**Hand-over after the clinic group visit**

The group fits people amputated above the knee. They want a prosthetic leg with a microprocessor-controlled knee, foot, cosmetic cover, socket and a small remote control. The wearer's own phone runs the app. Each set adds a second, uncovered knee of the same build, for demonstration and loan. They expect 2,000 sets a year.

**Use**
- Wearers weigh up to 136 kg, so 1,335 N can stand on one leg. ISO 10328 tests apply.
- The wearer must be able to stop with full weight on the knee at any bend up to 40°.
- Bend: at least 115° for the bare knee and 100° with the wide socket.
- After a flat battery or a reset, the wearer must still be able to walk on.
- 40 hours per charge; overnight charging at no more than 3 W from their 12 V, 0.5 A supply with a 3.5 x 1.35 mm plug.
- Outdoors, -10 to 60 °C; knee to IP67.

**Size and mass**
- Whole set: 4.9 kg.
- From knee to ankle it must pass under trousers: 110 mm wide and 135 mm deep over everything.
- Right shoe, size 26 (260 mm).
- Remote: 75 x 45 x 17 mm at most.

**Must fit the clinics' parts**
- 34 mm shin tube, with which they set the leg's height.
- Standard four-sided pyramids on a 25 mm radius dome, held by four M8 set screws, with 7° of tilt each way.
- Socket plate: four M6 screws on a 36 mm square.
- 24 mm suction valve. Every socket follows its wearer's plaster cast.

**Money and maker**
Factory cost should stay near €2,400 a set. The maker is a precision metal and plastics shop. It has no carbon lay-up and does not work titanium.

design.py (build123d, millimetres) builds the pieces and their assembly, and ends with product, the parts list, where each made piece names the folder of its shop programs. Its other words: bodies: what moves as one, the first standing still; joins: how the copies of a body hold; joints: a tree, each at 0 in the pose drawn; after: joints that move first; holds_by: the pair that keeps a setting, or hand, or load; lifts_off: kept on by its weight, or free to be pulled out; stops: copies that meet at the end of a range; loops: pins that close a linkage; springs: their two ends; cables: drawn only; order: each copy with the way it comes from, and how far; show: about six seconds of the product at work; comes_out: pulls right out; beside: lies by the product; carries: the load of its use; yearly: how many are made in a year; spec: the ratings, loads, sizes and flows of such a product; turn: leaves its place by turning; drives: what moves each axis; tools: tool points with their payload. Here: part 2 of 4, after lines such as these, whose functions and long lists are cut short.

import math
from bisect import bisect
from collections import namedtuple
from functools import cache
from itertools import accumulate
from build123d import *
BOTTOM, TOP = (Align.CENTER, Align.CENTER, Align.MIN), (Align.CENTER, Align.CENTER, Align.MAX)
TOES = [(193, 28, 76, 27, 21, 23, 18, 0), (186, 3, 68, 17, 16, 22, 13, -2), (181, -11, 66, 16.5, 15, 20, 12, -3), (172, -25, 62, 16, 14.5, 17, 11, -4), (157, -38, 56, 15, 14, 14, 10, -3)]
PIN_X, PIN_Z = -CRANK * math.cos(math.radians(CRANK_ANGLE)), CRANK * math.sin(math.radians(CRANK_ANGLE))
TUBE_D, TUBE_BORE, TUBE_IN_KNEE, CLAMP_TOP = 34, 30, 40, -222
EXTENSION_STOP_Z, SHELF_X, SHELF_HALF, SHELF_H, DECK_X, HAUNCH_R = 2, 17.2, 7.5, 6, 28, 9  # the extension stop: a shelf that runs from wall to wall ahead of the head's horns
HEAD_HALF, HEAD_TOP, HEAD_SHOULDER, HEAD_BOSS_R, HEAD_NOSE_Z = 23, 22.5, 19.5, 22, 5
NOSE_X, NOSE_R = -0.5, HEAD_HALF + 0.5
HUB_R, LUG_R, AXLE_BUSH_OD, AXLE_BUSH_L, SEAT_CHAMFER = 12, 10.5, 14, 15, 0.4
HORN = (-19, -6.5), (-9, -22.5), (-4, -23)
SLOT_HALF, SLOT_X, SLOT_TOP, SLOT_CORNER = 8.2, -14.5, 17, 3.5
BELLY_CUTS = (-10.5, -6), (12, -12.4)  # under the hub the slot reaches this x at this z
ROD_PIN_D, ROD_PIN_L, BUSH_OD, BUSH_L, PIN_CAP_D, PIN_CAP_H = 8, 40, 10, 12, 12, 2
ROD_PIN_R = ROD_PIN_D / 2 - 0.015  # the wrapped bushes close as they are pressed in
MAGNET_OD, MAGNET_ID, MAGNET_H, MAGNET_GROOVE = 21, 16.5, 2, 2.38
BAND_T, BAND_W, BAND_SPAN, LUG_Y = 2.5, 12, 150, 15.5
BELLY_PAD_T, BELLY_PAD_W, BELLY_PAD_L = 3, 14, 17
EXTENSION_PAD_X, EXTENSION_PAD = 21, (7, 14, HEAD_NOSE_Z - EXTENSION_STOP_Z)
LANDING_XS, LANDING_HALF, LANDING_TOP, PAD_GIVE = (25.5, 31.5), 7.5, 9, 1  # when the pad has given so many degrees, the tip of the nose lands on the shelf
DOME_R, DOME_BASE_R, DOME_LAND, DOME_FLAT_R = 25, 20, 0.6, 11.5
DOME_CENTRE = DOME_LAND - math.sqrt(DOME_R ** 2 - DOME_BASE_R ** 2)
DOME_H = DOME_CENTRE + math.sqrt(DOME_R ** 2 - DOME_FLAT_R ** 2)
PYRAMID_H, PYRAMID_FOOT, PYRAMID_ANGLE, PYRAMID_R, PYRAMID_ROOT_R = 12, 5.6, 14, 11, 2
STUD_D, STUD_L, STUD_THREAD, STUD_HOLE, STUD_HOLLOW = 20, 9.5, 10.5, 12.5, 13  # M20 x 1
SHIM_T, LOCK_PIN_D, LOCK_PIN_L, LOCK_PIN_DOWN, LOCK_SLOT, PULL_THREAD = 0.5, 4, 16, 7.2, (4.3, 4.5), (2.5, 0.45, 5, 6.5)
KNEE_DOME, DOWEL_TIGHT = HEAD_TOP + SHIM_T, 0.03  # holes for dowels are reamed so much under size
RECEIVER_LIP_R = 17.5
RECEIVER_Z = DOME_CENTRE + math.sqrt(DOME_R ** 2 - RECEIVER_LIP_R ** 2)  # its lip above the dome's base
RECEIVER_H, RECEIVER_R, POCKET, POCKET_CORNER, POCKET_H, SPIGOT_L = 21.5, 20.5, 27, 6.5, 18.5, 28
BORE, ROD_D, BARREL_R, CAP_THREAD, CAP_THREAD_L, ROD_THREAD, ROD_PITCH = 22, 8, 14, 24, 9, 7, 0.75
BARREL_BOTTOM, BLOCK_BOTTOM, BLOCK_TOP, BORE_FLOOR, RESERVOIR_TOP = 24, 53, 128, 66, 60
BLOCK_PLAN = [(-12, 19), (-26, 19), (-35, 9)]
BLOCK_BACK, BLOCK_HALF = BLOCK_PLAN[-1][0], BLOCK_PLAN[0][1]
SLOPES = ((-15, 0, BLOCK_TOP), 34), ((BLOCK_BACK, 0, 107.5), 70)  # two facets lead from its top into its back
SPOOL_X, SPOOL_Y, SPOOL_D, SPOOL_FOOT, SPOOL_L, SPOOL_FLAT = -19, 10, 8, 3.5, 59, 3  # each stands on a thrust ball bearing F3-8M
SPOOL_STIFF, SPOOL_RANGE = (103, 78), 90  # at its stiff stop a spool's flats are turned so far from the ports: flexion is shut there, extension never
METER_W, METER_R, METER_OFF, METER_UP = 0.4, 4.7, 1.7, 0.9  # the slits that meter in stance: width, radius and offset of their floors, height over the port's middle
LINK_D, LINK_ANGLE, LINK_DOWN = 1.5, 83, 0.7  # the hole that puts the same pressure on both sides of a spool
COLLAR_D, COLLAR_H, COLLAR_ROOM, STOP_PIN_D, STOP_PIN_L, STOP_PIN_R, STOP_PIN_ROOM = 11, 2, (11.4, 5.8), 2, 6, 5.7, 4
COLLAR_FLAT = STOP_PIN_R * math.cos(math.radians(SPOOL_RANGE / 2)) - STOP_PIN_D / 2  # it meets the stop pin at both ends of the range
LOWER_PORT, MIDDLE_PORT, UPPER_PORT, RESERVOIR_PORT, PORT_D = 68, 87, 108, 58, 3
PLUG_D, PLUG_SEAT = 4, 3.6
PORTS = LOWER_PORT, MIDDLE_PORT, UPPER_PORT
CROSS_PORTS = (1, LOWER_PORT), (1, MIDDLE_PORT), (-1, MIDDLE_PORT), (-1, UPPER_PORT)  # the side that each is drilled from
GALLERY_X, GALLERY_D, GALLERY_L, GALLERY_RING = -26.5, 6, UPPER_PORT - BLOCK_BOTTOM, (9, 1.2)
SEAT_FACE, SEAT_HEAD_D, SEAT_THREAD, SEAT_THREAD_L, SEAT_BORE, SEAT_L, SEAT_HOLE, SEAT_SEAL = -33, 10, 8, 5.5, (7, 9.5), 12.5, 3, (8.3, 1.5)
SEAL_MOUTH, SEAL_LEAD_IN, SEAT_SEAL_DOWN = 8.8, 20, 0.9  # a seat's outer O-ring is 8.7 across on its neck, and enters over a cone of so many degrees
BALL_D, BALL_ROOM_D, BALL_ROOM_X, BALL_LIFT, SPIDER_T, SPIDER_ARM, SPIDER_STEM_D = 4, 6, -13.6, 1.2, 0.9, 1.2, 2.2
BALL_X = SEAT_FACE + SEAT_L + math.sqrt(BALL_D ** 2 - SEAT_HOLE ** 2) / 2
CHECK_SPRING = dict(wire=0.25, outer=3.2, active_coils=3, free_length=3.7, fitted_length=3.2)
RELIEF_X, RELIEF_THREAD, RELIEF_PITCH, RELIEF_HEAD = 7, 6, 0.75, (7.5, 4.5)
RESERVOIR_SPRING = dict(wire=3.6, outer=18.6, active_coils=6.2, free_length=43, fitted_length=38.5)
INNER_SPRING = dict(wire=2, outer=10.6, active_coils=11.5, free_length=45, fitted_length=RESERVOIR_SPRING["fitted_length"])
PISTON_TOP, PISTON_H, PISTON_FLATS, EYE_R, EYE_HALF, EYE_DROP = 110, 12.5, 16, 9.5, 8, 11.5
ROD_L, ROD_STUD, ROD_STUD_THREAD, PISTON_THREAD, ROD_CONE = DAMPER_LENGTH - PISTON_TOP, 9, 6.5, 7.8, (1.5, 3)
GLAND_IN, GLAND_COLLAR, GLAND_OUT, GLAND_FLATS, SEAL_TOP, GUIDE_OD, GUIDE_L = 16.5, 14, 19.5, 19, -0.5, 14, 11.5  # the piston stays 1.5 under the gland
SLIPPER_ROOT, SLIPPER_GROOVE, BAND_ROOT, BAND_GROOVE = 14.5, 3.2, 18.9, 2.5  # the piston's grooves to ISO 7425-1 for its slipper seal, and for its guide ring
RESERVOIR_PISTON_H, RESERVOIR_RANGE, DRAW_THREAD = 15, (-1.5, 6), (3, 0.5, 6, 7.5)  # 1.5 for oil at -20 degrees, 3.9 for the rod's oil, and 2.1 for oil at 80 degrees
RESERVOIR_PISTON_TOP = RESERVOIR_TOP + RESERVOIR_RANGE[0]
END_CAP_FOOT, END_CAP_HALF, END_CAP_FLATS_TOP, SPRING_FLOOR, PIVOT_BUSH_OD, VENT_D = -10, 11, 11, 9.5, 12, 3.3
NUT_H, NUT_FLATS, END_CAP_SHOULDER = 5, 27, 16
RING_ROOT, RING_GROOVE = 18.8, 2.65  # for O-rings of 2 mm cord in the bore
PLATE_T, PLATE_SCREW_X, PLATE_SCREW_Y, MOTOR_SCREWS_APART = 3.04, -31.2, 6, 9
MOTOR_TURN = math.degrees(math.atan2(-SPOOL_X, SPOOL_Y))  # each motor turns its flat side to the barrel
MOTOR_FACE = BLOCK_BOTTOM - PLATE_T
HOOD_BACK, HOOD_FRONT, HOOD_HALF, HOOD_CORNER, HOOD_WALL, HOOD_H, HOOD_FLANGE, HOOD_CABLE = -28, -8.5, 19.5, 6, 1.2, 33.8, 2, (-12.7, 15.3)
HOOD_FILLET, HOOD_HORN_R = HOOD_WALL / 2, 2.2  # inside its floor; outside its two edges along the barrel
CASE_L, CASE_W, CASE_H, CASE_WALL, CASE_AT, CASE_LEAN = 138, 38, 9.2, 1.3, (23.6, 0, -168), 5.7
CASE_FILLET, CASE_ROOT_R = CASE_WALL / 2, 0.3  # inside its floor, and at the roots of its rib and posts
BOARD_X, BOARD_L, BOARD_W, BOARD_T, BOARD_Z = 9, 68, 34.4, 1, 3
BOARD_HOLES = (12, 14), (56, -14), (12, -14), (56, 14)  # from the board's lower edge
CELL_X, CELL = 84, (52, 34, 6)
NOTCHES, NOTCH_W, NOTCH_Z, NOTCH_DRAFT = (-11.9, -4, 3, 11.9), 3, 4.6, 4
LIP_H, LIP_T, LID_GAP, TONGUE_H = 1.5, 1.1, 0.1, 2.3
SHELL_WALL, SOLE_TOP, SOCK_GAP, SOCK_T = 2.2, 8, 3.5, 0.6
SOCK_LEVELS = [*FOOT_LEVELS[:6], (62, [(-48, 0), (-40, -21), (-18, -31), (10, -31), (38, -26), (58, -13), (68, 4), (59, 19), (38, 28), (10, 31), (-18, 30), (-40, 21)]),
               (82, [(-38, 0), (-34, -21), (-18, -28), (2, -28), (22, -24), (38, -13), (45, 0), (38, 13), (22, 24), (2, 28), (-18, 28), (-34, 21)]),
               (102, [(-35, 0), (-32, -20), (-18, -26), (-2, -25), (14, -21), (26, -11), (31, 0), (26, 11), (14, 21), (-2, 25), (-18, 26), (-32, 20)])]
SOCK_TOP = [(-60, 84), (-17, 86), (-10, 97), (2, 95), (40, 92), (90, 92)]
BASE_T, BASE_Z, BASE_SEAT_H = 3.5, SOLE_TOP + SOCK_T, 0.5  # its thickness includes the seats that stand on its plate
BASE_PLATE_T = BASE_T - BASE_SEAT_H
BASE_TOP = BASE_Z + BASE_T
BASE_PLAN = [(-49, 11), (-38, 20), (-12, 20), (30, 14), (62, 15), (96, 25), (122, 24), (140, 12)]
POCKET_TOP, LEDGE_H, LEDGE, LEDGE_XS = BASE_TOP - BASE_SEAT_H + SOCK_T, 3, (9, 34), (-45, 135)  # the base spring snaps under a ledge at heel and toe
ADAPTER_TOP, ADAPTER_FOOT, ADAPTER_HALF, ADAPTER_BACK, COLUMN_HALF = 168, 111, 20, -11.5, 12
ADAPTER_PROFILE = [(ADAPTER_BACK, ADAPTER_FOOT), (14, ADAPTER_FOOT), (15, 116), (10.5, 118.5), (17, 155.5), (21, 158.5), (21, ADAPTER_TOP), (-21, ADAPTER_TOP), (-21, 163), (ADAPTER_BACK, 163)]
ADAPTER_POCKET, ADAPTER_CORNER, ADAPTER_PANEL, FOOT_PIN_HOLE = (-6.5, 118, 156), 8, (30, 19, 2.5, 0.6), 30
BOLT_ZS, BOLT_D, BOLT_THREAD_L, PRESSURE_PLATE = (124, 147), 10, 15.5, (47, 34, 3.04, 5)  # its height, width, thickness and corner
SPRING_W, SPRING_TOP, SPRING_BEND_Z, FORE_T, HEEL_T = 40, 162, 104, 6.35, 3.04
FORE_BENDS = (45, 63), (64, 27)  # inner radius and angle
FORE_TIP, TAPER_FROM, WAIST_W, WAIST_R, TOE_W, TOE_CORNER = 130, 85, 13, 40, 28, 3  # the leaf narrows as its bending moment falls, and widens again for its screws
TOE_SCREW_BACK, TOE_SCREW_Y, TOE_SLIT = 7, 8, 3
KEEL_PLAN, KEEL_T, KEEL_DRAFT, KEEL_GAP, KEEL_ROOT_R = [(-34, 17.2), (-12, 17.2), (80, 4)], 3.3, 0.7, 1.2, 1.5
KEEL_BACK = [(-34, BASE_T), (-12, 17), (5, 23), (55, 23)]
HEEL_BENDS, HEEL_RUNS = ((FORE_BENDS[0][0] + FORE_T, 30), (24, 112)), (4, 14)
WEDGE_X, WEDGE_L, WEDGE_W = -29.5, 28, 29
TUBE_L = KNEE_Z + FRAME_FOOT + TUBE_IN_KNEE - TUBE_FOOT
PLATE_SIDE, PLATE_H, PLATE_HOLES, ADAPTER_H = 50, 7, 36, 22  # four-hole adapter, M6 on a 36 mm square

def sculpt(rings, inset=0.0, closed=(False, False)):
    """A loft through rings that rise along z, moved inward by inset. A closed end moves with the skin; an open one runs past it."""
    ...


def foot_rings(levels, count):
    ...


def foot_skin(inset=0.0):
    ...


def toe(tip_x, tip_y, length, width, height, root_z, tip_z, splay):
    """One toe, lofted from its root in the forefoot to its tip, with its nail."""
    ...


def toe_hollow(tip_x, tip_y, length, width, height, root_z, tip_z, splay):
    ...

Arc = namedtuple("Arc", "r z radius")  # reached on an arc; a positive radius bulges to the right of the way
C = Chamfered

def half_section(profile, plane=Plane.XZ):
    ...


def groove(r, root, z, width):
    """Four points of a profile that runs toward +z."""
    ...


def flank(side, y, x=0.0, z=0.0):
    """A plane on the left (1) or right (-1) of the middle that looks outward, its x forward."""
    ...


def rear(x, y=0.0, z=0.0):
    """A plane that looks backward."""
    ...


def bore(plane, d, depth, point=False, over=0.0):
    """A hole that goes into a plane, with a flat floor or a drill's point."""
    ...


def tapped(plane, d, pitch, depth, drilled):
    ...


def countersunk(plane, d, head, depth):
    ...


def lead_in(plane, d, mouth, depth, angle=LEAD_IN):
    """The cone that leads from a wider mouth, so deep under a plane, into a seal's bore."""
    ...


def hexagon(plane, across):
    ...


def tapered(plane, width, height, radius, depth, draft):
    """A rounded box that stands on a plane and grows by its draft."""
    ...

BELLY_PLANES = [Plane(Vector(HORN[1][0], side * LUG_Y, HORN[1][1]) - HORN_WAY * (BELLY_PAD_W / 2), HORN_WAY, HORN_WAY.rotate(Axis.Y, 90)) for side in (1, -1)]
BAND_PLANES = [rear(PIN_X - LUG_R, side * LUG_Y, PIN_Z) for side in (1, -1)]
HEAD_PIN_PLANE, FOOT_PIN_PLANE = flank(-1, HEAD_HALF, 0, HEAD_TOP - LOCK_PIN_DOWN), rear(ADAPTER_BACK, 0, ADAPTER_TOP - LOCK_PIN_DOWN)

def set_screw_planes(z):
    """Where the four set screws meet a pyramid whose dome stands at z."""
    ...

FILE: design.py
# ---------------------------------------------------------------- knee head
def head_section():
    """The head from the side, as it is extruded."""
    lug = lambda a: (PIN_X + LUG_R * math.cos(math.radians(a)), PIN_Z + LUG_R * math.sin(math.radians(a)))
    hub = lambda a: (HUB_R * math.cos(math.radians(a)), HUB_R * math.sin(math.radians(a)))
    landing = [(x, EXTENSION_STOP_Z + x * math.tan(math.radians(PAD_GIVE))) for x in LANDING_XS]
    with BuildSketch() as side:
        with BuildLine() as outline:
            Polyline(hub(0), (HUB_R, HEAD_NOSE_Z - 2), (HUB_R + 2, HEAD_NOSE_Z), (LANDING_XS[0], HEAD_NOSE_Z), *landing, (LANDING_XS[1], LANDING_TOP), (NOSE_R, HEAD_SHOULDER), (NOSE_R, HEAD_TOP),
                     (-HEAD_BOSS_R, HEAD_TOP), (-HEAD_BOSS_R, 15.5), lug(95))
            fillet(outline.vertices().sort_by_distance((LANDING_XS[0], HEAD_NOSE_Z))[0], 0.8)
            ThreePointArc(lug(95), lug(180), lug(270))
            Polyline(lug(270), *HORN, hub(-50))
            ThreePointArc(hub(-50), hub(-25), hub(0))
        make_face()
    return side.sketch


NOSE_TURN = math.atan2(LANDING_HALF, LANDING_XS[1] - NOSE_X) + math.acos(NOSE_R / math.hypot(LANDING_HALF, LANDING_XS[1] - NOSE_X))
NOSE_TOUCH = NOSE_X + NOSE_R * math.cos(NOSE_TURN), NOSE_R * math.sin(NOSE_TURN)


def nose_plan():
    """The head's front from above: round, and drawn out to the landing."""
    with BuildSketch() as plan:
        with Locations((NOSE_X, 0)):
            Circle(NOSE_R)
        Polygon((NOSE_TOUCH[0], -NOSE_TOUCH[1]), (LANDING_XS[1], -LANDING_HALF), (LANDING_XS[1], LANDING_HALF), NOSE_TOUCH, align=None)
    return plan.sketch


def make_head():
    with BuildPart() as head:
        extrude(Plane.XZ * head_section(), amount=HEAD_HALF, both=True)
        for x, z in ((0, HEAD_NOSE_Z - 1), (NOSE_R, EXTENSION_STOP_Z)):
            with BuildSketch(Plane.XY.offset(z)):
                with Locations((x, 0)):
                    Rectangle(40, 60, align=(Align.MIN, Align.CENTER))
                add(nose_plan(), mode=Mode.SUBTRACT)
            extrude(amount=30, mode=Mode.SUBTRACT)
        revolve(half_section([(HEAD_BOSS_R - 1.5, HEAD_TOP), (HEAD_BOSS_R - 0.2, HEAD_TOP - 1.3), (HEAD_BOSS_R - 0.2, HEAD_SHOULDER), (40, HEAD_SHOULDER), (40, HEAD_TOP)]), Axis.Z, mode=Mode.SUBTRACT)
        add(bore(Plane.XY.offset(HEAD_TOP), STUD_D, STUD_THREAD), mode=Mode.SUBTRACT)
        add(bore(Plane.XY.offset(HEAD_TOP), STUD_D - 1, STUD_HOLE), mode=Mode.SUBTRACT)
        with BuildSketch(Plane.YZ.offset(SLOT_X)):  # room for the rod's eye
            with Locations((0, SLOT_TOP)):
                RectangleRounded(2 * SLOT_HALF, 60, SLOT_CORNER, align=(Align.CENTER, Align.MAX))
        extrude(amount=-30, mode=Mode.SUBTRACT)
        for x, z in BELLY_CUTS:  # room for the extension stop
            with BuildSketch(Plane.XY.offset(z)):
                with Locations((x, 0)):
                    RectangleRounded(50, 2 * SLOT_HALF, SLOT_CORNER, align=(Align.MAX, Align.CENTER))
            extrude(amount=-20, mode=Mode.SUBTRACT)
        add(bore(flank(1, 30), AXLE_BUSH_OD, 60), mode=Mode.SUBTRACT)
        add(bore(flank(1, 30, PIN_X, PIN_Z), BUSH_OD, 60), mode=Mode.SUBTRACT)
        for side in (1, -1):
            add(bore(flank(side, HEAD_HALF, PIN_X, PIN_Z), PIN_CAP_D, PIN_CAP_H), mode=Mode.SUBTRACT)
            for plane, d in ((flank(side, HEAD_HALF), AXLE_BUSH_OD), (flank(side, HEAD_HALF - PIN_CAP_H, PIN_X, PIN_Z), BUSH_OD)):
                add(countersunk(plane, d, d + 2 * SEAT_CHAMFER, 1), mode=Mode.SUBTRACT)
        add(countersunk(HEAD_PIN_PLANE, LOCK_PIN_D - DOWEL_TIGHT, LOCK_PIN_D + 2 * SEAT_CHAMFER, HEAD_HALF), mode=Mode.SUBTRACT)
        with BuildSketch(flank(1, HEAD_HALF)):  # groove for the angle sensor's magnet
            Circle(MAGNET_OD / 2 + 0.05)
            Circle(MAGNET_OD / 2 + 0.05 - MAGNET_GROOVE, mode=Mode.SUBTRACT)
        extrude(amount=-MAGNET_H - 0.1, mode=Mode.SUBTRACT)
        for plane in BAND_PLANES:
            add(bore(plane, 3, LUG_R - 3, over=1), mode=Mode.SUBTRACT)
        for plane in BELLY_PLANES:
            add(tapped(plane, 3, 0.5, 6, 7.5), mode=Mode.SUBTRACT)
    return head.part


PYRAMID = [(0, -STUD_L), C(STUD_D / 2, -STUD_L, 0.7), *groove(STUD_D / 2, STUD_D / 2 - 0.8, -2, 2)[:3], (DOME_BASE_R, 0), (DOME_BASE_R, DOME_LAND), Arc(DOME_FLAT_R, DOME_H, DOME_R),
           (PYRAMID_R, DOME_H), C(PYRAMID_R, DOME_H + PYRAMID_H, 0.5), (0, DOME_H + PYRAMID_H)]


def make_pyramid():
    with BuildPart() as pyramid:
        revolve(half_section(PYRAMID), Axis.Z)
        add(bore(-Plane.XY.offset(-STUD_L), STUD_HOLLOW, STUD_L - 1, True), mode=Mode.SUBTRACT)
        with Locations((0, 0, -STUD_L)):
            Box(LOCK_SLOT[0], 2 * STUD_D, LOCK_SLOT[1], align=BOTTOM, mode=Mode.SUBTRACT)
        for k in range(4):
            with BuildSketch(Plane.XZ.rotated((0, 0, 90 * k))) as cut:
                Polygon((PYRAMID_FOOT, DOME_H), (20, DOME_H), (20, DOME_H + 13), (PYRAMID_FOOT + 13 * math.tan(math.radians(PYRAMID_ANGLE)), DOME_H + 13), align=None)
                fillet(cut.vertices().sort_by(Axis.X)[0], PYRAMID_ROOT_R)
            extrude(amount=20, both=True, mode=Mode.SUBTRACT)
    return pyramid.part


def make_shim():
    """Ground to between 0.3 and 0.8: the pyramid is first tightened on a gauge shim, and 0.0028 is allowed for each degree that it stands askew"""
    with BuildPart() as shim:
        with BuildSketch():
            Circle(DOME_BASE_R)
            Circle(STUD_D / 2 + 0.1, mode=Mode.SUBTRACT)
        extrude(amount=SHIM_T)
    return shim.part


def make_lug_band():
    """It meets the frame at full bend. Its screw lies along z."""
    with BuildPart() as band:
        with BuildSketch(Plane.XZ):
            with Locations((0, -LUG_R)):
                Circle(LUG_R + BAND_T)
                Circle(LUG_R, mode=Mode.SUBTRACT)
            with Locations((0, LUG_R * (math.cos(math.radians(BAND_SPAN / 2)) - 1))):
                Rectangle(40, 40, align=(Align.CENTER, Align.MAX), mode=Mode.SUBTRACT)
        extrude(amount=BAND_W / 2, both=True)
        add(countersunk(Plane.XY.offset(BAND_T - 0.2), 3.2, 6.72, 5), mode=Mode.SUBTRACT)
    return band.part


def make_belly_pad():
    with BuildPart() as pad:
        with BuildSketch():
            Circle(BELLY_PAD_W / 2)
            Rectangle(BELLY_PAD_L - BELLY_PAD_W / 2, BELLY_PAD_W, align=(Align.MAX, Align.CENTER))
        extrude(amount=BELLY_PAD_T)
        chamfer(pad.edges().group_by(Axis.Z)[-1], 0.7)
        add(countersunk(Plane.XY.offset(BELLY_PAD_T - 0.3), 3.2, 6.72, 5), mode=Mode.SUBTRACT)
    return pad.part


def make_extension_pad():
    with BuildPart() as pad:
        with BuildSketch():
            RectangleRounded(*EXTENSION_PAD[:2], 1.5)
        extrude(amount=EXTENSION_PAD[2])
    return pad.part


ROD_PIN = [(0, 0), C(ROD_PIN_R, 0, 0.6), C(ROD_PIN_R, ROD_PIN_L, 0.6), (0, ROD_PIN_L)]


def make_rod_pin():
    with BuildPart() as pin:
        revolve(half_section(ROD_PIN), Axis.Z)
    return pin.part


def make_pin_cap():
    with BuildPart() as cap:
        revolve(half_section([(0, -PIN_CAP_H), C(PIN_CAP_D / 2 + 0.2, -PIN_CAP_H, 0.4), (PIN_CAP_D / 2 + 0.2, 0), (0, 0)]), Axis.Z)
    return cap.part


# ---------------------------------------------------------------- damper
def block_section():
    """The cylinder and its valve block from above, as they are extruded."""
    x, y = BLOCK_PLAN[0]
    turn = math.atan2(y, x) - math.acos(BARREL_R / math.hypot(x, y))
    touch = BARREL_R * math.cos(turn), BARREL_R * math.sin(turn)
    with BuildSketch() as plan:
        with BuildLine():
            ThreePointArc((touch[0], -touch[1]), (BARREL_R, 0), touch)
            Polyline(touch, *BLOCK_PLAN, *((x, -y) for x, y in BLOCK_PLAN[::-1]), (touch[0], -touch[1]))
        make_face()
        fillet(plan.vertices().filter_by(lambda v: v.X < -5), 4)
    return plan.sketch


PORT_PLUGS = [*(flank(side, BLOCK_HALF, SPOOL_X, z) for side, z in CROSS_PORTS), rear(BLOCK_BACK, 0, RESERVOIR_PORT)]
SPOOLS = [Pos(SPOOL_X, side * SPOOL_Y, BLOCK_BOTTOM) * Rot(0, 0, -turn) for side, turn in zip((1, -1), SPOOL_STIFF)]
STOP_PINS = [spool * Rot(0, 0, SPOOL_RANGE / 2) * Pos(0, -STOP_PIN_R) for spool in SPOOLS]
STOP_PIN_HOLE, RELIEF_PLANE = SPOOL_FOOT + STOP_PIN_L - 0.2, -Plane((RELIEF_X, 0, RESERVOIR_TOP))
STOP_PIN_PLAY = 0.02  # the stop pins slip in with retaining compound, so that the lapped bores beside them stay round


def make_cylinder():
    top, bottom = Plane.XY.offset(BLOCK_TOP), -Plane.XY.offset(BLOCK_BOTTOM)
    with BuildPart() as body:
        extrude(Plane.XY.offset(BLOCK_BOTTOM) * block_section(), amount=BLOCK_TOP - BLOCK_BOTTOM)
        with Locations((0, 0, BARREL_BOTTOM)):
            Cylinder(BARREL_R, BLOCK_BOTTOM - BARREL_BOTTOM, align=BOTTOM)
        for edge, angle in SLOPES:
            split(bisect_by=Plane(edge, z_dir=Vector(0, 0, -1).rotate(Axis.Y, -angle)))
        for end, depth in ((top, BLOCK_TOP - BORE_FLOOR), (-Plane.XY.offset(BARREL_BOTTOM), RESERVOIR_TOP - BARREL_BOTTOM)):
            for d, deep in ((BORE, depth), (CAP_THREAD - 1, CAP_THREAD_L + 2), (CAP_THREAD, CAP_THREAD_L)):
                add(bore(end, d, deep), mode=Mode.SUBTRACT)
            add(lead_in(end, BORE, CAP_THREAD - 1, CAP_THREAD_L + 2), mode=Mode.SUBTRACT)
        add(bore(RELIEF_PLANE, RELIEF_THREAD, BORE_FLOOR - RESERVOIR_TOP), mode=Mode.SUBTRACT)
        for spool, pin in zip(SPOOLS, STOP_PINS):
            mouth = bottom.shift_origin(spool.position)
            add(bore(mouth, *COLLAR_ROOM), mode=Mode.SUBTRACT)
            add(countersunk(mouth.offset(-COLLAR_ROOM[1]), SPOOL_D, SPOOL_D + 1, SPOOL_L + 0.9 - COLLAR_ROOM[1]), mode=Mode.SUBTRACT)
            add(bore(mouth, SPOOL_D - 0.2, SPOOL_L + 0.9, True), mode=Mode.SUBTRACT)
            add(bore(bottom.shift_origin(pin.position), STOP_PIN_ROOM, COLLAR_ROOM[1]), mode=Mode.SUBTRACT)
            add(bore(bottom.shift_origin(pin.position), STOP_PIN_D + STOP_PIN_PLAY, STOP_PIN_HOLE, True), mode=Mode.SUBTRACT)
        for x, y in PLATE_SCREWS:
            add(tapped(bottom.shift_origin((x, y, BLOCK_BOTTOM)), 3, 0.5, 7, 8), mode=Mode.SUBTRACT)
        add(bore(bottom.shift_origin((GALLERY_X, 0, BLOCK_BOTTOM)), GALLERY_D, GALLERY_L, True), mode=Mode.SUBTRACT)  # low-pressure gallery
        add(bore(bottom.shift_origin((GALLERY_X, 0, BLOCK_BOTTOM)), *GALLERY_RING), mode=Mode.SUBTRACT)  # the motor plate shuts it on an O-ring
        add(bore(rear(BLOCK_BACK, 0, RESERVOIR_PORT), PORT_D, -BLOCK_BACK - 9), mode=Mode.SUBTRACT)
        for side, z in CROSS_PORTS:
            add(bore(flank(side, BLOCK_HALF, SPOOL_X, z), PORT_D, BLOCK_HALF), mode=Mode.SUBTRACT)
        add([bore(plane, PLUG_D, PLUG_SEAT, True) for plane in PORT_PLUGS], mode=Mode.SUBTRACT)
        for z in PORTS:  # two check valves, and the filling port between them
            add(bore(rear(BLOCK_BACK, 0, z), SEAT_HEAD_D + 0.4, SEAT_FACE - BLOCK_BACK), mode=Mode.SUBTRACT)
            add(bore(rear(SEAT_FACE, 0, z), *SEAT_SEAL), mode=Mode.SUBTRACT)
            add(lead_in(rear(SEAT_FACE, 0, z), SEAT_SEAL[0], SEAL_MOUTH, 0, SEAL_LEAD_IN), mode=Mode.SUBTRACT)
            add(bore(rear(SEAT_FACE, 0, z), SEAT_THREAD, SEAT_THREAD_L), mode=Mode.SUBTRACT)
            add(bore(rear(SEAT_FACE, 0, z), *SEAT_BORE), mode=Mode.SUBTRACT)
            add(lead_in(rear(SEAT_FACE, 0, z), BALL_ROOM_D, *SEAT_BORE), mode=Mode.SUBTRACT)
            add(bore(rear(SEAT_FACE, 0, z), BALL_ROOM_D, (SPOOL_X + 2 if z == MIDDLE_PORT else BALL_ROOM_X) - SEAT_FACE, True), mode=Mode.SUBTRACT)
            if z != MIDDLE_PORT:
                add(bore(rear(SEAT_FACE, 0, z), PORT_D, -SEAT_FACE - 9), mode=Mode.SUBTRACT)
    return body.part


SLIDE_R, PISTON_R, FLOAT_R = BORE / 2 - 0.03, BORE / 2 - 0.15, BORE / 2 - 0.1  # only the piston's two plastic rings touch the bore
GLAND_RING_Z, SLIPPER_Z, GUIDE_RING_Z, RESERVOIR_RING_Z, SPOOL_RING_Z, SEAT_RING_Z = -14.9, -10.2, -5.8, -9.1, 9.5, -11.9
PISTON_LANDS, SPRING_SEAT, WELL_R = (-11.5, -2.5), SPRING_FLOOR + RESERVOIR_SPRING["fitted_length"] - RESERVOIR_PISTON_TOP, 9.5
GLAND = [(GUIDE_OD / 2, -GLAND_IN), C(SLIDE_R, -GLAND_IN, 0.5), *groove(SLIDE_R, RING_ROOT / 2, GLAND_RING_Z, RING_GROOVE), (SLIDE_R, -8), (CAP_THREAD / 2, -7),
         *groove(CAP_THREAD / 2, 11.2, -2, 2)[:3], (13.5, 0), C(13.5, GLAND_COLLAR, 1), (10.5, GLAND_COLLAR), C(10.5, GLAND_OUT, 0.5),
         (6, GLAND_OUT), (6, GLAND_OUT - 3), (4.1, GLAND_OUT - 3), (4.1, SEAL_TOP), (GUIDE_OD / 2, SEAL_TOP)]
GUIDE_BUSH = [(ROD_D / 2 + 0.01, 0), (GUIDE_OD / 2 - 0.015, 0), C(GUIDE_OD / 2 - 0.015, GUIDE_L, 0.5), (ROD_D / 2 + 0.01, GUIDE_L)]
PISTON = [(ROD_THREAD / 2, 0), (ROD_THREAD / 2, -PISTON_THREAD), (3.1, -PISTON_THREAD), (3.1, -ROD_STUD), (0, -ROD_STUD), (0, -PISTON_H), (9, -PISTON_H), (9, PISTON_LANDS[0]), C(PISTON_R, PISTON_LANDS[0], 0.2),
          *groove(PISTON_R, SLIPPER_ROOT / 2, SLIPPER_Z, SLIPPER_GROOVE), *groove(PISTON_R, BAND_ROOT / 2, GUIDE_RING_Z, BAND_GROOVE), C(PISTON_R, PISTON_LANDS[1], 0.2), (9, PISTON_LANDS[1]), (9, 0)]
RESERVOIR_PISTON = [(0, SPRING_SEAT), (WELL_R, SPRING_SEAT), (WELL_R, -RESERVOIR_PISTON_H), C(FLOAT_R, -RESERVOIR_PISTON_H, 0.3), *groove(FLOAT_R, RING_ROOT / 2, RESERVOIR_RING_Z, RING_GROOVE),
                    C(FLOAT_R, -5, 0.3), (3, -5), (3, 0), (0, 0)]
ROD_R, EYE_CROWN, EYE_BORE = ROD_D / 2 - 0.01, ROD_L + math.sqrt(EYE_R ** 2 - 9), 2 * ROD_PIN_R + 0.01
ROD = [(0, -ROD_STUD), C(3, -ROD_STUD, 0.2), (3, -ROD_STUD_THREAD - 0.5), (ROD_THREAD / 2, -ROD_STUD_THREAD), (ROD_THREAD / 2, ROD_CONE[0]), (ROD_R, ROD_CONE[1]),
       (ROD_R, ROD_L - EYE_DROP), (EYE_R, ROD_L - 3), (EYE_R, ROD_L), Arc(3, EYE_CROWN, EYE_R), (0, EYE_CROWN)]
END_CAP_TOP = RESERVOIR_PISTON_TOP - RESERVOIR_PISTON_H - RESERVOIR_RANGE[1]  # its spigot stops the reservoir's piston
END_CAP = [(0, END_CAP_FOOT), C(BARREL_R, END_CAP_FOOT, 2), (BARREL_R, END_CAP_SHOULDER), *groove(CAP_THREAD / 2, 11.2, END_CAP_SHOULDER, 2)[1:], C(CAP_THREAD / 2, BARREL_BOTTOM + 8, 0.7),
           (10.9, BARREL_BOTTOM + 8), C(10.9, END_CAP_TOP, 0.3), (WELL_R, END_CAP_TOP), (WELL_R, SPRING_FLOOR), (0, SPRING_FLOOR)]
LOCK_NUT = [(CAP_THREAD / 2, 0), C(BARREL_R, 0, 0.3), C(BARREL_R, NUT_H, 0.3), (CAP_THREAD / 2, NUT_H)]
SPOOL_R, SPOOL_WAIST, SPOOL_SLOT = SPOOL_D / 2 - 0.005, (20, 50), (-1.5, 1.05, 8)  # it is lapped into its bore; the slot takes the motor's D shaft
SPOOL_PORTS, COLLAR_TOP = (LOWER_PORT - BLOCK_BOTTOM, UPPER_PORT - BLOCK_BOTTOM), SPOOL_FOOT + COLLAR_H
SPOOL = [(0, SPOOL_FOOT), C(COLLAR_D / 2, SPOOL_FOOT, 0.2), (COLLAR_D / 2, COLLAR_TOP), *groove(SPOOL_R, 3.8, COLLAR_TOP, 2)[1:], *groove(SPOOL_R, 2.68, SPOOL_RING_Z, 2),
         *groove(SPOOL_R, 2.6, SPOOL_WAIST[0], SPOOL_WAIST[1] - SPOOL_WAIST[0]), C(SPOOL_R, SPOOL_L, 0.4), (0, SPOOL_L)]
LINK_PLANES = [Plane(Rot(0, 0, LINK_ANGLE) * flank(-1, SPOOL_D / 2 + 0.1, 0, z - LINK_DOWN).location) for z in SPOOL_PORTS]
SEAT_NECK, SEAT_KEY, SEAT_HOLE_L, SEAT_CROSS = (-9.3, -5), (4, 2.8), 6.2, (2.5, -7.3)
SEAT_R = BALL_ROOM_D / 2 - 0.02
CHECK_SEAT = [(0, -SEAT_L), C(SEAT_R, -SEAT_L, 0.2), *groove(SEAT_R, 2.2, SEAT_RING_Z, 1.5), *groove(SEAT_R, 2.5, SEAT_NECK[0], SEAT_NECK[1] - SEAT_NECK[0])[:3], (3.4, SEAT_NECK[1]), (SEAT_THREAD / 2, SEAT_NECK[1] + 0.6),
              *groove(SEAT_THREAD / 2, 3.35, -1.5, 1.5)[:3], (SEAT_HEAD_D / 2, 0), C(SEAT_HEAD_D / 2, 2.4, 0.5), (0, 2.4)]


def make_gland():
    with BuildPart() as gland:
        revolve(half_section(GLAND), Axis.Z)
        with BuildSketch(Plane.XY.offset(GLAND_COLLAR)):
            Circle(12)
            RegularPolygon(GLAND_FLATS / 2, 6, major_radius=False, mode=Mode.SUBTRACT)
        extrude(amount=10, mode=Mode.SUBTRACT)
    return gland.part


def make_guide_bush():
    with BuildPart() as bush:
        revolve(half_section(GUIDE_BUSH), Axis.Z)
    return bush.part

def make_piston():
    with BuildPart() as piston:
        revolve(half_section(PISTON), Axis.Z)
        with Locations(*(flank(side, PISTON_FLATS / 2) for side in (1, -1))):  # for the spanner that tightens it onto the rod's point
            Box(BORE, -2 * PISTON[-2][1], 3, align=BOTTOM, mode=Mode.SUBTRACT)
    return piston.part


def make_reservoir_piston():
    """While the damper is filled, a threaded rod through the end cap's vent holds it back against its spring."""
    with BuildPart() as piston:
        revolve(half_section(RESERVOIR_PISTON), Axis.Z)
        add(tapped(-Plane.XY.offset(SPRING_SEAT), *DRAW_THREAD), mode=Mode.SUBTRACT)
    return piston.part


def make_rod():
    """One piece with its eye. Its thread runs out without a relief, and a cone leads the seals on."""
    with BuildPart() as rod:
        revolve(half_section(ROD), Axis.Z)
        Box(30, 2 * EYE_HALF, 3 * ROD_L, mode=Mode.INTERSECT)
        add(bore(flank(1, 10, 0, ROD_L), EYE_BORE, 20), mode=Mode.SUBTRACT)
        add(bore(rear(-EYE_R - 1, 0, ROD_L), 4, EYE_R + 1), mode=Mode.SUBTRACT)
    return rod.part


def make_end_cap():
    with BuildPart() as cap:
        revolve(half_section(END_CAP), Axis.Z)
        for side in (1, -1):
            with Locations(flank(side, END_CAP_HALF, 0, END_CAP_FLATS_TOP - 15)):
                Box(40, 30, 10, align=BOTTOM, mode=Mode.SUBTRACT)
        add(bore(flank(1, 15), PIVOT_BUSH_OD, 30), mode=Mode.SUBTRACT)
        add(bore(Plane.XY.offset(SPRING_FLOOR), VENT_D, SPRING_FLOOR - END_CAP_FOOT), mode=Mode.SUBTRACT)  # vents and drains the spring's room
    return cap.part


def make_lock_nut():
    """It locks the end cap once the cap's eye stands square to the valve block."""
    with BuildPart() as nut:
        revolve(half_section(LOCK_NUT), Axis.Z)
        Box(40, NUT_FLATS, 3 * NUT_H, mode=Mode.INTERSECT)
    return nut.part


def make_spool():
    """Flats and slits stand in opposite pairs, so the oil presses it to neither side. The slits meet the port when the flats are 95 degrees from it, and give 0.3 mm2 at 78 and 0.5 at 63, where the flats begin to open."""
    with BuildPart() as spool:
        revolve(half_section(SPOOL), Axis.Z)
        for half in (Rot(0, 0, 0), Rot(0, 0, 180)):
            with Locations(half * Pos(0, -SPOOL_FLAT, SPOOL_RING_Z + 1)):
                Box(10, 5, SPOOL_L, align=(Align.CENTER, Align.MAX, Align.MIN), mode=Mode.SUBTRACT)
            with BuildSketch(*(Plane(half * Pos(0, METER_OFF, z + METER_UP)) for z in SPOOL_PORTS)):
                Rectangle(SPOOL_D, SPOOL_D, align=(Align.MIN, Align.MAX))
                Circle(METER_R, mode=Mode.SUBTRACT)
            extrude(amount=METER_W / 2, both=True, mode=Mode.SUBTRACT)
        with Locations((0, -COLLAR_FLAT, 0)):
            Box(COLLAR_D, 5, COLLAR_TOP + 1, align=(Align.CENTER, Align.MAX, Align.MIN), mode=Mode.SUBTRACT)
        with Locations((0, SPOOL_SLOT[0], 0)):
            Box(COLLAR_D + 1, SPOOL_SLOT[1] - SPOOL_SLOT[0], SPOOL_SLOT[2], align=(Align.CENTER, Align.MIN, Align.MIN), mode=Mode.SUBTRACT)
        add([bore(plane, LINK_D, 2 * SPOOL_D) for plane in LINK_PLANES], mode=Mode.SUBTRACT)
    return spool.part


SPIDER_R = BALL_ROOM_D / 2 - 0.07


def make_ball_stop():
    """It seats a check valve's spring and ends the ball's lift; the oil passes between its three arms."""
    with BuildPart() as stop:
        with BuildSketch():
            with PolarLocations(0, 3):
                Rectangle(BALL_ROOM_D, SPIDER_ARM, align=(Align.MIN, Align.CENTER))
            Circle(SPIDER_R, mode=Mode.INTERSECT)
        extrude(amount=SPIDER_T)
        Cone(SPIDER_STEM_D / 2, SPIDER_STEM_D / 2 - 0.05, BALL_ROOM_X - BALL_X - BALL_D / 2 - BALL_LIFT, align=BOTTOM)
    return stop.part


def make_check_seat():
    with BuildPart() as seat:
        revolve(half_section(CHECK_SEAT), Axis.Z)
        add(bore(-Plane.XY.offset(-SEAT_L), SEAT_HOLE, SEAT_HOLE_L, True), mode=Mode.SUBTRACT)
        add(bore(flank(1, 5, 0, SEAT_CROSS[1]), SEAT_CROSS[0], 10), mode=Mode.SUBTRACT)
        add(bore(Plane.XY.offset(2.4), SEAT_KEY[0], SEAT_KEY[1] + 0.8, True), mode=Mode.SUBTRACT)
        extrude(hexagon(Plane.XY.offset(2.4), SEAT_KEY[0] + 0.05), amount=-SEAT_KEY[1], mode=Mode.SUBTRACT)
    return seat.part


def make_spring(wire, outer, fitted_length, **_):
    with BuildPart() as spring:
        Cylinder(outer / 2, fitted_length, align=BOTTOM)
        Cylinder(outer / 2 - wire, fitted_length, align=BOTTOM, mode=Mode.SUBTRACT)
    return spring.part


def make_check_spring():
    return make_spring(**CHECK_SPRING)


def make_reservoir_spring():
    return make_spring(**RESERVOIR_SPRING)


def make_inner_spring():
    return make_spring(**INNER_SPRING)


MOTORS = [Pos(SPOOL_X, side * SPOOL_Y, MOTOR_FACE) * Rot(0, 0, side * MOTOR_TURN) for side in (1, -1)]
MOTOR_SCREWS = [tuple((motor * Pos(k * MOTOR_SCREWS_APART / 2, 0)).position)[:2] for motor in MOTORS for k in (1, -1)]
PLATE_SCREWS = [(PLATE_SCREW_X, side * PLATE_SCREW_Y) for side in (1, -1)]


def plate_plan():
    with BuildSketch() as plan:
        left = (HOOD_FRONT, HOOD_HALF), (BLOCK_PLAN[1][0], HOOD_HALF), BLOCK_PLAN[2]
        Polygon(*left, *((x, -y) for x, y in left[::-1]), align=None)
        fillet(plan.vertices(), 2)
        Circle(BARREL_R + 0.2, mode=Mode.SUBTRACT)
    return plan.sketch


def make_motor_plate():
    with BuildPart() as plate:
        extrude(plate_plan(), amount=PLATE_T)
        with Locations((SPOOL_X, SPOOL_Y), (SPOOL_X, -SPOOL_Y)):
            Hole(2.1, 5)
        with Locations(*PLATE_SCREWS):
            Hole(1.7, 5)
        for x, y in MOTOR_SCREWS:
            add(countersunk(Plane((x, y, PLATE_T)), 1.8, 3.3, 5), mode=Mode.SUBTRACT)
    return plate.part


def hood_bodies():
    """The motor hood's outside and the room in it. It is shut all round, hollow toward the barrel; its rim lies on z = 0."""
    middle, depth, bodies = Plane(((HOOD_BACK + HOOD_FRONT) / 2, 0, 0)), HOOD_FRONT - HOOD_BACK, []
    for wall in (0, HOOD_WALL):
        with BuildPart() as body:
            add(tapered(middle, depth - 2 * wall, 2 * (HOOD_HALF - wall), HOOD_CORNER - wall, wall - HOOD_H, -0.6))
            hollow = Cone(BARREL_R + wall + 0.65, BARREL_R + wall + 0.25, HOOD_H, align=TOP, mode=Mode.SUBTRACT)
            fillet(body.edges(Select.LAST).filter_by(lambda e: abs((e % 0.5).Z) > 0.9), HOOD_HORN_R - wall)
            fillet(body.faces().sort_by(Axis.Z)[0].edges(), HOOD_FILLET + HOOD_WALL - wall)
            if not wall:
                with BuildSketch():
                    add(plate_plan())
                    with Locations((HOOD_BACK, 0)):  # the plate's screws lie behind it
                        Rectangle(20, 3 * HOOD_HALF, align=(Align.MAX, Align.CENTER), mode=Mode.SUBTRACT)
                extrude(amount=-HOOD_FLANGE)
                add(hollow, mode=Mode.SUBTRACT)
                with Locations(*((HOOD_CABLE[0], side * HOOD_CABLE[1], -HOOD_H) for side in (1, -1))):
                    Hole(1.2, HOOD_WALL + 0.5)
        bodies.append(body.part)
    return bodies


def make_motor_hood():
    outside, room = hood_bodies()
    with BuildPart() as hood:
        add(outside)
        add(room, mode=Mode.SUBTRACT)
    return hood.part


# ---------------------------------------------------------------- electronics
BOARD_POSTS = [(BOARD_X + x, y) for x, y in BOARD_HOLES]
HALL_NOTCH_X = BOARD_X + BOARD_L + 3.5


def notch_planes(z):
    """The ways of the leads through the case's wall, with x across it."""
    return [*(Plane((CASE_WALL / 2, y, z)) for y in NOTCHES), Plane((HALL_NOTCH_X, (CASE_W - CASE_WALL) / 2, z), (0, 1, 0), (0, 0, 1))]


def case_notches():
    return [tapered(plane, 3 * CASE_WALL, NOTCH_W, 0.5, CASE_H - NOTCH_Z, NOTCH_DRAFT) for plane in notch_planes(NOTCH_Z)]


def make_case():
    middle = Plane((CASE_L / 2, 0, CASE_H))
    with BuildPart() as case:
        add(tapered(middle, CASE_L, CASE_W, 2.2, -CASE_H, -1))
        fillet(case.edges().group_by(Axis.Z)[0], CASE_FILLET + CASE_WALL)
        add(tapered(middle, CASE_L - 2 * CASE_WALL, CASE_W - 2 * CASE_WALL, 0.9, CASE_WALL - CASE_H, -1), mode=Mode.SUBTRACT)
        fillet(case.edges(Select.LAST).group_by(Axis.Z)[0], CASE_FILLET)
        with Locations(*((x, y, CASE_WALL) for x, y in BOARD_POSTS)):
            Cone(1.8, 1.7, BOARD_Z - CASE_WALL, align=BOTTOM)
            Cone(1, 0.9, BOARD_Z + BOARD_T - CASE_WALL - 0.1, align=BOTTOM)
        add(tapered(Plane((CELL_X - 0.9, 0, CASE_WALL)), 1.2, 24, 0.3, 2.5, -1))  # keeps the cell off the board
        floor = case.faces().filter_by(Plane.XY).sort_by(Axis.Z)[1]
        fillet([edge for root in floor.inner_wires() for edge in root.edges()], CASE_ROOT_R)
        add(case_notches(), mode=Mode.SUBTRACT)
    return case.part


def make_lid():
    """It is bonded on with silicone at the bench, with all leads plugged in, and leaves the cell 1.9 to swell; a new cell is the maker's job. z = 0 is its underside."""
    middle, lip = Plane((CASE_L / 2, 0, 0)), [size - 2 * (CASE_WALL + LID_GAP) for size in (CASE_L, CASE_W)]
    with BuildPart() as lid:
        add(tapered(middle, CASE_L, CASE_W, 2.2, CASE_WALL, -2))
        add(tapered(middle, *lip, 1.1, -LIP_H, -2))
        add(tapered(middle, *(size - 2 * LIP_T for size in lip), 0.5, -LIP_H, 2), mode=Mode.SUBTRACT)
        mouth = NOTCH_W + 2 * (CASE_H - NOTCH_Z) * math.tan(math.radians(NOTCH_DRAFT))
        for plane in notch_planes(0):  # tongues close the notches over the leads, which are bedded in the same silicone
            add(tapered(plane, CASE_WALL - 0.1, mouth - 2 * LID_GAP, 0.35, -TONGUE_H, -NOTCH_DRAFT))
        with Locations(*((x, y, 0) for x, y in BOARD_POSTS)):  # posts hold the board down
            Cone(1.55, 1.7, CASE_H - BOARD_Z - BOARD_T, align=TOP)
    return lid.part


def make_main_board():
    with BuildPart() as board:
        with BuildSketch():
            RectangleRounded(BOARD_L, BOARD_W, 1.5, align=(Align.MIN, Align.CENTER))
            with Locations(*BOARD_HOLES):
                Circle(1.1, mode=Mode.SUBTRACT)
        extrude(amount=BOARD_T)
    return board.part


# ---------------------------------------------------------------- tube and foot
TUBE = [C(TUBE_BORE / 2, 0, 0.4), (TUBE_D / 2 - 0.01, 0), C(TUBE_D / 2 - 0.01, TUBE_L, 0.6), (TUBE_BORE / 2, TUBE_L)]
SEAT_IN_R = POCKET / 2 - 1
SEAT_IN_Z = DOME_CENTRE + math.sqrt(DOME_R ** 2 - SEAT_IN_R ** 2) - RECEIVER_Z
SPIGOT_BORE_R, SPIGOT_BORE_Z = 13.4, RECEIVER_H + 4
RECEIVER = [(SEAT_IN_R, SEAT_IN_Z), Arc(RECEIVER_LIP_R, 0, -DOME_R), (18.6, 0), (RECEIVER_R, 12), (RECEIVER_R, 15), *groove(19.2, 18.7, RECEIVER_H - 2.4, 0.9), (19.2, RECEIVER_H), (TUBE_BORE / 2 - 0.05, RECEIVER_H),
            C(TUBE_BORE / 2 - 0.05, RECEIVER_H + SPIGOT_L, 0.7), (SPIGOT_BORE_R, RECEIVER_H + SPIGOT_L), (SPIGOT_BORE_R, SPIGOT_BORE_Z), (SEAT_IN_R, SPIGOT_BORE_Z - 2)]
SOCKET_ADAPTER = [(SEAT_IN_R, SEAT_IN_Z), Arc(RECEIVER_LIP_R, 0, -DOME_R), (RECEIVER_R, 0), (RECEIVER_R, 1.6), (19.5, 3), (19.5, ADAPTER_H - 1), (SEAT_IN_R, ADAPTER_H - 1)]
SOCKET_HOLES = [(i * PLATE_HOLES / 2, j * PLATE_HOLES / 2) for i in (1, -1) for j in (1, -1)]


def make_tube():
    with BuildPart() as tube:
        revolve(half_section(TUBE), Axis.Z)
    return tube.part


def make_receiver():
    with BuildPart() as receiver:
        revolve(half_section(RECEIVER), Axis.Z)
        with BuildSketch():
            RectangleRounded(POCKET, POCKET, POCKET_CORNER)
        extrude(amount=POCKET_H, mode=Mode.SUBTRACT)
        for plane in set_screw_planes(-RECEIVER_Z):
            add(bore(plane.offset(20), 8, 17), mode=Mode.SUBTRACT)
    return receiver.part


def adapter_section():
    with BuildSketch() as side:
        Polygon(*ADAPTER_PROFILE, align=None)
        fillet(side.vertices().filter_by(lambda v: v.X > 0 and v.Y < ADAPTER_TOP), 1.5)
        fillet(side.vertices().sort_by_distance(ADAPTER_PROFILE[0])[0], 3)  # the forefoot spring bends round this edge
    return side.sketch


def adapter_corners(front):
    """What is taken off the two front corners of the top plate or the bottom lip, seen from above."""
    return [[(front + 1, side * (ADAPTER_HALF - ADAPTER_CORNER - 1)), (front + 1, side * (ADAPTER_HALF + 1)), (front - ADAPTER_CORNER - 1, side * (ADAPTER_HALF + 1))][::side] for side in (1, -1)]


def adapter_front():
    """The slanted face of its column, with x up it."""
    low, high = (Vector(x, 0, z) for x, z in ADAPTER_PROFILE[3:5])
    return Plane((low + high) / 2, high - low, (high - low).rotate(Axis.Y, 90))


def make_foot_adapter():
    back, low, high = ADAPTER_POCKET
    with BuildPart() as adapter:
        extrude(Plane.XZ * adapter_section(), amount=ADAPTER_HALF, both=True)
        for side in (1, -1):
            with BuildSketch(flank(side, COLUMN_HALF, back, (low + high) / 2)):
                RectangleRounded(40, high - low, 3.5, align=(Align.MIN, Align.CENTER))
            extrude(amount=10, mode=Mode.SUBTRACT)
        for front, z0, z1 in ((ADAPTER_PROFILE[6][0], high - 1, ADAPTER_TOP), (ADAPTER_PROFILE[2][0], ADAPTER_FOOT, low + 1)):
            with BuildSketch(Plane.XY.offset(z0)):
                for corner in adapter_corners(front):
                    Polygon(*corner, align=None)
            extrude(amount=z1 - z0, mode=Mode.SUBTRACT)
        add(bore(Plane.XY.offset(ADAPTER_TOP), STUD_D, STUD_THREAD), mode=Mode.SUBTRACT)
        add(bore(Plane.XY.offset(ADAPTER_TOP), STUD_D - 1, STUD_HOLE), mode=Mode.SUBTRACT)
        with BuildSketch(adapter_front()):
            RectangleRounded(*ADAPTER_PANEL[:3])
        extrude(amount=-ADAPTER_PANEL[3], mode=Mode.SUBTRACT)
        add(bore(FOOT_PIN_PLANE, LOCK_PIN_D - DOWEL_TIGHT, FOOT_PIN_HOLE, True), mode=Mode.SUBTRACT)
        for z in BOLT_ZS:
            add(tapped(rear(ADAPTER_BACK, 0, z), BOLT_D, 1.5, BOLT_THREAD_L, BOLT_THREAD_L + 2.5), mode=Mode.SUBTRACT)
    return adapter.part


def leaf_edge(x, runs, bends, shift):
    """One face of a leaf that starts straight down from x: its points, and its heading at the end. Bends are (radius of the middle, angle), forward positive."""
    at, way, points = Vector(x, SPRING_TOP), Vector(0, -1), []
    aside = lambda p, w: p + w.rotate(Axis.Z, 90) * shift
    for run, (radius, angle) in zip(runs, [*bends, (0, 0)]):
        points += [aside(at, way), aside(at := at + way * run, way)]
        if angle:
            centre = at + way.rotate(Axis.Z, math.copysign(90, angle)) * radius
            points.append(aside(centre + (at - centre).rotate(Axis.Z, angle / 2), way.rotate(Axis.Z, angle / 2)))
            at, way = centre + (at - centre).rotate(Axis.Z, angle), way.rotate(Axis.Z, angle)
    return points, way


def leaf_section(x, t, runs, bends):
    with BuildSketch(Plane.XZ) as side:
        with BuildLine():
            faces = [leaf_edge(x, runs, bends, s * t / 2)[0] for s in (1, -1)]
            for p in faces:
                for k in range(0, len(p), 3):
                    Line(p[k], p[k + 1])
                    if k + 3 < len(p):
                        ThreePointArc(*p[k + 1:k + 4])
            Line(faces[0][0], faces[1][0])
            Line(faces[0][-1], faces[1][-1])
        make_face()
    return side.sketch


def forefoot_leaf():
    """x, thickness, straight runs and bends; the slanted run brings its end down onto the base spring."""
    (r1, a1), (r2, a2) = bends = [(r + FORE_T / 2, a) for r, a in FORE_BENDS]
    x, s, c = ADAPTER_BACK - FORE_T / 2, math.sin(math.radians(a1)), math.cos(math.radians(a1))
    slant = (SPRING_BEND_Z - r1 * s - r2 * (1 - s) - BASE_TOP - FORE_T / 2) / c
    return x, FORE_T, (SPRING_TOP - SPRING_BEND_Z, slant, FORE_TIP - x - r1 * (1 - c) - slant * s - r2 * c), bends


def heel_leaf():
    (r1, a1), (r2, a2) = HEEL_BENDS
    return ADAPTER_BACK - FORE_T - HEEL_T / 2, HEEL_T, (SPRING_TOP - SPRING_BEND_Z, *HEEL_RUNS), [(r1 + HEEL_T / 2, a1), (r2 + HEEL_T / 2, -a2)]


HEEL_CORNER = 8
TOE_SCREWS = [(FORE_TIP - TOE_SCREW_BACK, side * TOE_SCREW_Y) for side in (1, -1)]


def plain_leaf(x, t, runs, bends):
    with BuildPart() as leaf:
        extrude(leaf_section(x, t, runs, bends), amount=SPRING_W / 2, both=True)
        for z in BOLT_ZS:
            add(bore(rear(-40, 0, z), BOLT_D + 1, 40), mode=Mode.SUBTRACT)
    return leaf.part


def leaf_lengths(runs, bends):
    """How far from a leaf's top each of its runs and bends ends."""
    arcs = [radius * math.radians(abs(angle)) for radius, angle in bends]
    return list(accumulate(length for pair in zip(runs, [*arcs, 0]) for length in pair))[:-1]


def forefoot_edge():
    """The left edge of the forefoot spring in the flat, x from its top; it runs on a little past both ends of the taper."""
    *_, waist, _, tip = leaf_lengths(*forefoot_leaf()[2:])
    start, middle, end = Vector(TAPER_FROM, SPRING_W / 2), Vector(waist, WAIST_W / 2), Vector(tip, TOE_W / 2)
    return FilletPolyline(start + (start - middle) * 0.08, middle, end + (end - middle) * 0.08, radius=WAIST_R, mode=Mode.PRIVATE).wire()


def forefoot_flanks(count=24):
    """What is cut off both sides of the forefoot spring, square to its faces."""
    x, t, runs, bends = forefoot_leaf()
    p = [Vector(q.X, 0, q.Y) for q in leaf_edge(x, (*runs[:-1], 2 * runs[-1]), bends, 0)[0]]
    path = Wire([*(Edge.make_line(*p[k:k + 2]) for k in (0, 3, 6)), *(Edge.make_three_point_arc(*p[k:k + 3]) for k in (1, 4))])
    edge, rings = forefoot_edge(), []
    for k in range(count + 1):
        s, half, _ = edge @ (k / count)
        at, across = path @ (s / path.length), (path % (s / path.length)).rotate(Axis.Y, 90) * t
        rings.append(Wire.make_polygon([at + across * i + Vector(0, y, 0) for i, y in ((1, half), (1, SPRING_W), (-1, SPRING_W), (-1, half))]))
    left = Solid.make_loft(rings)
    return [left, left.mirror(Plane.XZ)]


def make_forefoot_spring():
    flanks = forefoot_flanks()
    with BuildPart() as spring:
        add(plain_leaf(*forefoot_leaf()))
        add(flanks, mode=Mode.SUBTRACT)
        fillet(spring.edges().group_by(Axis.X)[-1].filter_by(lambda e: e.length < TOE_W / 2), TOE_CORNER)
        add([bore(-Plane((x, y, BASE_TOP)), 4, FORE_T) for x, y in TOE_SCREWS], mode=Mode.SUBTRACT)
    return spring.part


def make_heel_spring():
    with BuildPart() as spring:
        add(plain_leaf(*heel_leaf()))
        fillet(spring.edges().filter_by(lambda e: abs(e.length - HEEL_T) < 1e-3).sort_by(Axis.X)[:2], HEEL_CORNER)
    return spring.part


def pressure_plate_plan():
    height, width, _, corner = PRESSURE_PLATE
    with BuildSketch() as plan:
        RectangleRounded(width, height, corner)
        with GridLocations(0, BOLT_ZS[1] - BOLT_ZS[0], 1, 2):
            Circle(BOLT_D / 2 + 0.25, mode=Mode.SUBTRACT)
    return plan.sketch


def make_pressure_plate():
    """It spreads the bolts' force over the two leaves."""
    with BuildPart() as plate:
        extrude(pressure_plate_plan(), amount=PRESSURE_PLATE[2])
    return plate.part


def base_plan(z, grow=0.0):
    with BuildSketch(Plane.XY.offset(z)) as plan:
        Polygon(*((x, -y) for x, y in BASE_PLAN), *BASE_PLAN[::-1], align=None)
        fillet(plan.vertices(), 6)
        if grow:
            offset(amount=grow)
    return plan.sketch


def toe_screw_holes():
    return [countersunk(-Plane((x, y, 0.1)), 4.3, 8.96, BASE_T) for x, y in TOE_SCREWS]


def keels():
    """The base spring's two ribs; their backs fall away from the forefoot spring behind their noses."""
    x, t, runs, bends = forefoot_leaf()
    start, end = leaf_edge(x, runs, bends, -t / 2)[0][3:5]
    nose, height = KEEL_PLAN[-1][0], KEEL_BACK[-1][1]
    under = end.Y + (start.Y - end.Y) * (end.X - nose) / (end.X - start.X) - BASE_Z
    half = lambda z: KEEL_T / 2 - z * math.tan(math.radians(KEEL_DRAFT))
    foot = KEEL_T / 2 + KEEL_ROOT_R
    with BuildSketch(Plane.YZ) as section:
        right = (foot, 0), (foot, BASE_PLATE_T), (half(BASE_PLATE_T), BASE_PLATE_T), (half(height), height)
        Polygon(*right, *((-y, z) for y, z in right[::-1]), align=None)
        fillet(section.vertices().group_by(Axis.Y)[1].sort_by(Axis.X)[1:3], KEEL_ROOT_R)
    with BuildPart() as ribs:
        for side in (1, -1):
            loft([section.sketch.face().moved(Pos(x, side * y)) for x, y in KEEL_PLAN], ruled=True)
        extrude(base_plan(0), amount=height, mode=Mode.INTERSECT)
        with BuildSketch(Plane.XZ):
            Polygon((KEEL_BACK[0][0] + 0.2, 0), (nose, 0), (nose - 0.3, under - KEEL_GAP), *KEEL_BACK[:0:-1], (KEEL_BACK[0][0] + 0.3, BASE_T), align=None)
        extrude(amount=SPRING_W, both=True, mode=Mode.INTERSECT)
    return ribs.part


def make_base_spring():
    ribs = keels()
    with BuildPart() as base:
        with BuildSketch():
            add(base_plan(0))
            with Locations((FORE_TIP, 0)):
                SlotCenterToCenter(90, TOE_SLIT, mode=Mode.SUBTRACT)
        extrude(amount=BASE_PLATE_T)
        add([tapered(Plane((FORE_TIP + 1.3, side * (TOE_SCREW_Y - 1), BASE_PLATE_T)), 2.6, 9, 1, 3, -1) for side in (1, -1)])  # the forefoot spring's end butts here
        plate = base.faces().filter_by(Plane.XY).sort_by(Axis.Z)[1]
        fillet([edge for root in plate.inner_wires() for edge in root.edges()], BASE_SEAT_H)
        add(ribs)
        add(tapered(Plane((WEDGE_X, 0, BASE_PLATE_T)), WEDGE_L + 1, WEDGE_W + 1, 2, BASE_SEAT_H, -10))  # seat of the heel wedge
        add([tapered(Plane((FORE_TIP - 9, side * TOE_SCREW_Y, BASE_PLATE_T)), 16, 11, 3, BASE_SEAT_H, -10) for side in (1, -1)])  # seats of the forefoot spring
        add(toe_screw_holes(), mode=Mode.SUBTRACT)
    return base.part


def make_heel_wedge():
    """Microcellular polyurethane of 0.55 g/cm3; it gives 9 mm under the rated wearer."""
    x, t, runs, bends = heel_leaf()
    start, middle, end, tip = (p - Vector(0, BASE_TOP) for p in leaf_edge(x, runs, bends, t / 2)[0][-4:])
    with BuildPart() as wedge:
        with BuildSketch(Plane.XZ):
            with BuildLine():
                ThreePointArc(start, middle, end)
                Polyline(end, tip, (tip.X, 0), (0, 0), (0, start.Y), start)
            make_face()
            with Locations((WEDGE_X, 0)):
                Rectangle(WEDGE_L, 100, mode=Mode.INTERSECT)
        extrude(amount=WEDGE_W / 2, both=True)
    return wedge.part


def foot_bodies():
    """The shell's outside and the room in it."""
    with BuildPart() as outside:
        add(foot_skin())
        for sizes in TOES:
            add(toe(*sizes))
    with BuildPart() as room:
        add(foot_skin(SHELL_WALL))
        for sizes in TOES:
            add(toe_hollow(*sizes))
        extrude(base_plan(0, SOCK_T + SHELL_WALL), amount=POCKET_TOP, mode=Mode.SUBTRACT)  # bed of the base spring
        for x, side in zip(LEDGE_XS, (Align.MAX, Align.MIN)):
            with Locations((x, 0, POCKET_TOP + LEDGE_H)):
                Box(*LEDGE, POCKET_TOP + LEDGE_H, align=(side, Align.CENTER, Align.MAX), mode=Mode.SUBTRACT)
        extrude(base_plan(SOLE_TOP, SOCK_T), amount=POCKET_TOP - SOLE_TOP)
    return outside.part, room.part


def make_foot_shell():
    outside, room = foot_bodies()
    with BuildPart() as shell:
        add(outside)
        add(room, mode=Mode.SUBTRACT)
    return shell.part


def sock_body(lining):
    """The sock's outside, or its inside: it lies round the base spring in its bed, and clear of the ledges."""
    with BuildPart() as body:
        add(sculpt(foot_rings(SOCK_LEVELS, 20)[3:], SOCK_GAP + lining))
        split(bisect_by=Plane.XY.offset(POCKET_TOP + lining))
        for x, side in zip(LEDGE_XS, (Align.MAX, Align.MIN)):
            with Locations((x - math.copysign(lining, x), 0, POCKET_TOP + LEDGE_H + lining)):
                Box(40, 120, 10, align=(side, Align.CENTER, Align.MAX), mode=Mode.SUBTRACT)
        extrude(base_plan(SOLE_TOP + lining, SOCK_T - lining), amount=POCKET_TOP - SOLE_TOP - 2 * lining)
        if lining:
            with BuildSketch(Plane.XY.offset(POCKET_TOP - lining)):
                add(base_plan(0))
                with Locations((sum(LEDGE_XS) / 2, 0)):
                    Rectangle(LEDGE_XS[1] - LEDGE_XS[0] - 2 * lining, 80, mode=Mode.INTERSECT)
            extrude(amount=2 * lining)
    return body.part


def make_sock():
    with BuildPart() as sock:
        add(sock_body(0))
        add(sock_body(SOCK_T), mode=Mode.SUBTRACT)
        with BuildSketch(Plane.XZ):
            Polygon(*SOCK_TOP, (SOCK_TOP[-1][0], 120), (SOCK_TOP[0][0], 120), align=None)
        extrude(amount=60, both=True, mode=Mode.SUBTRACT)
    return sock.part
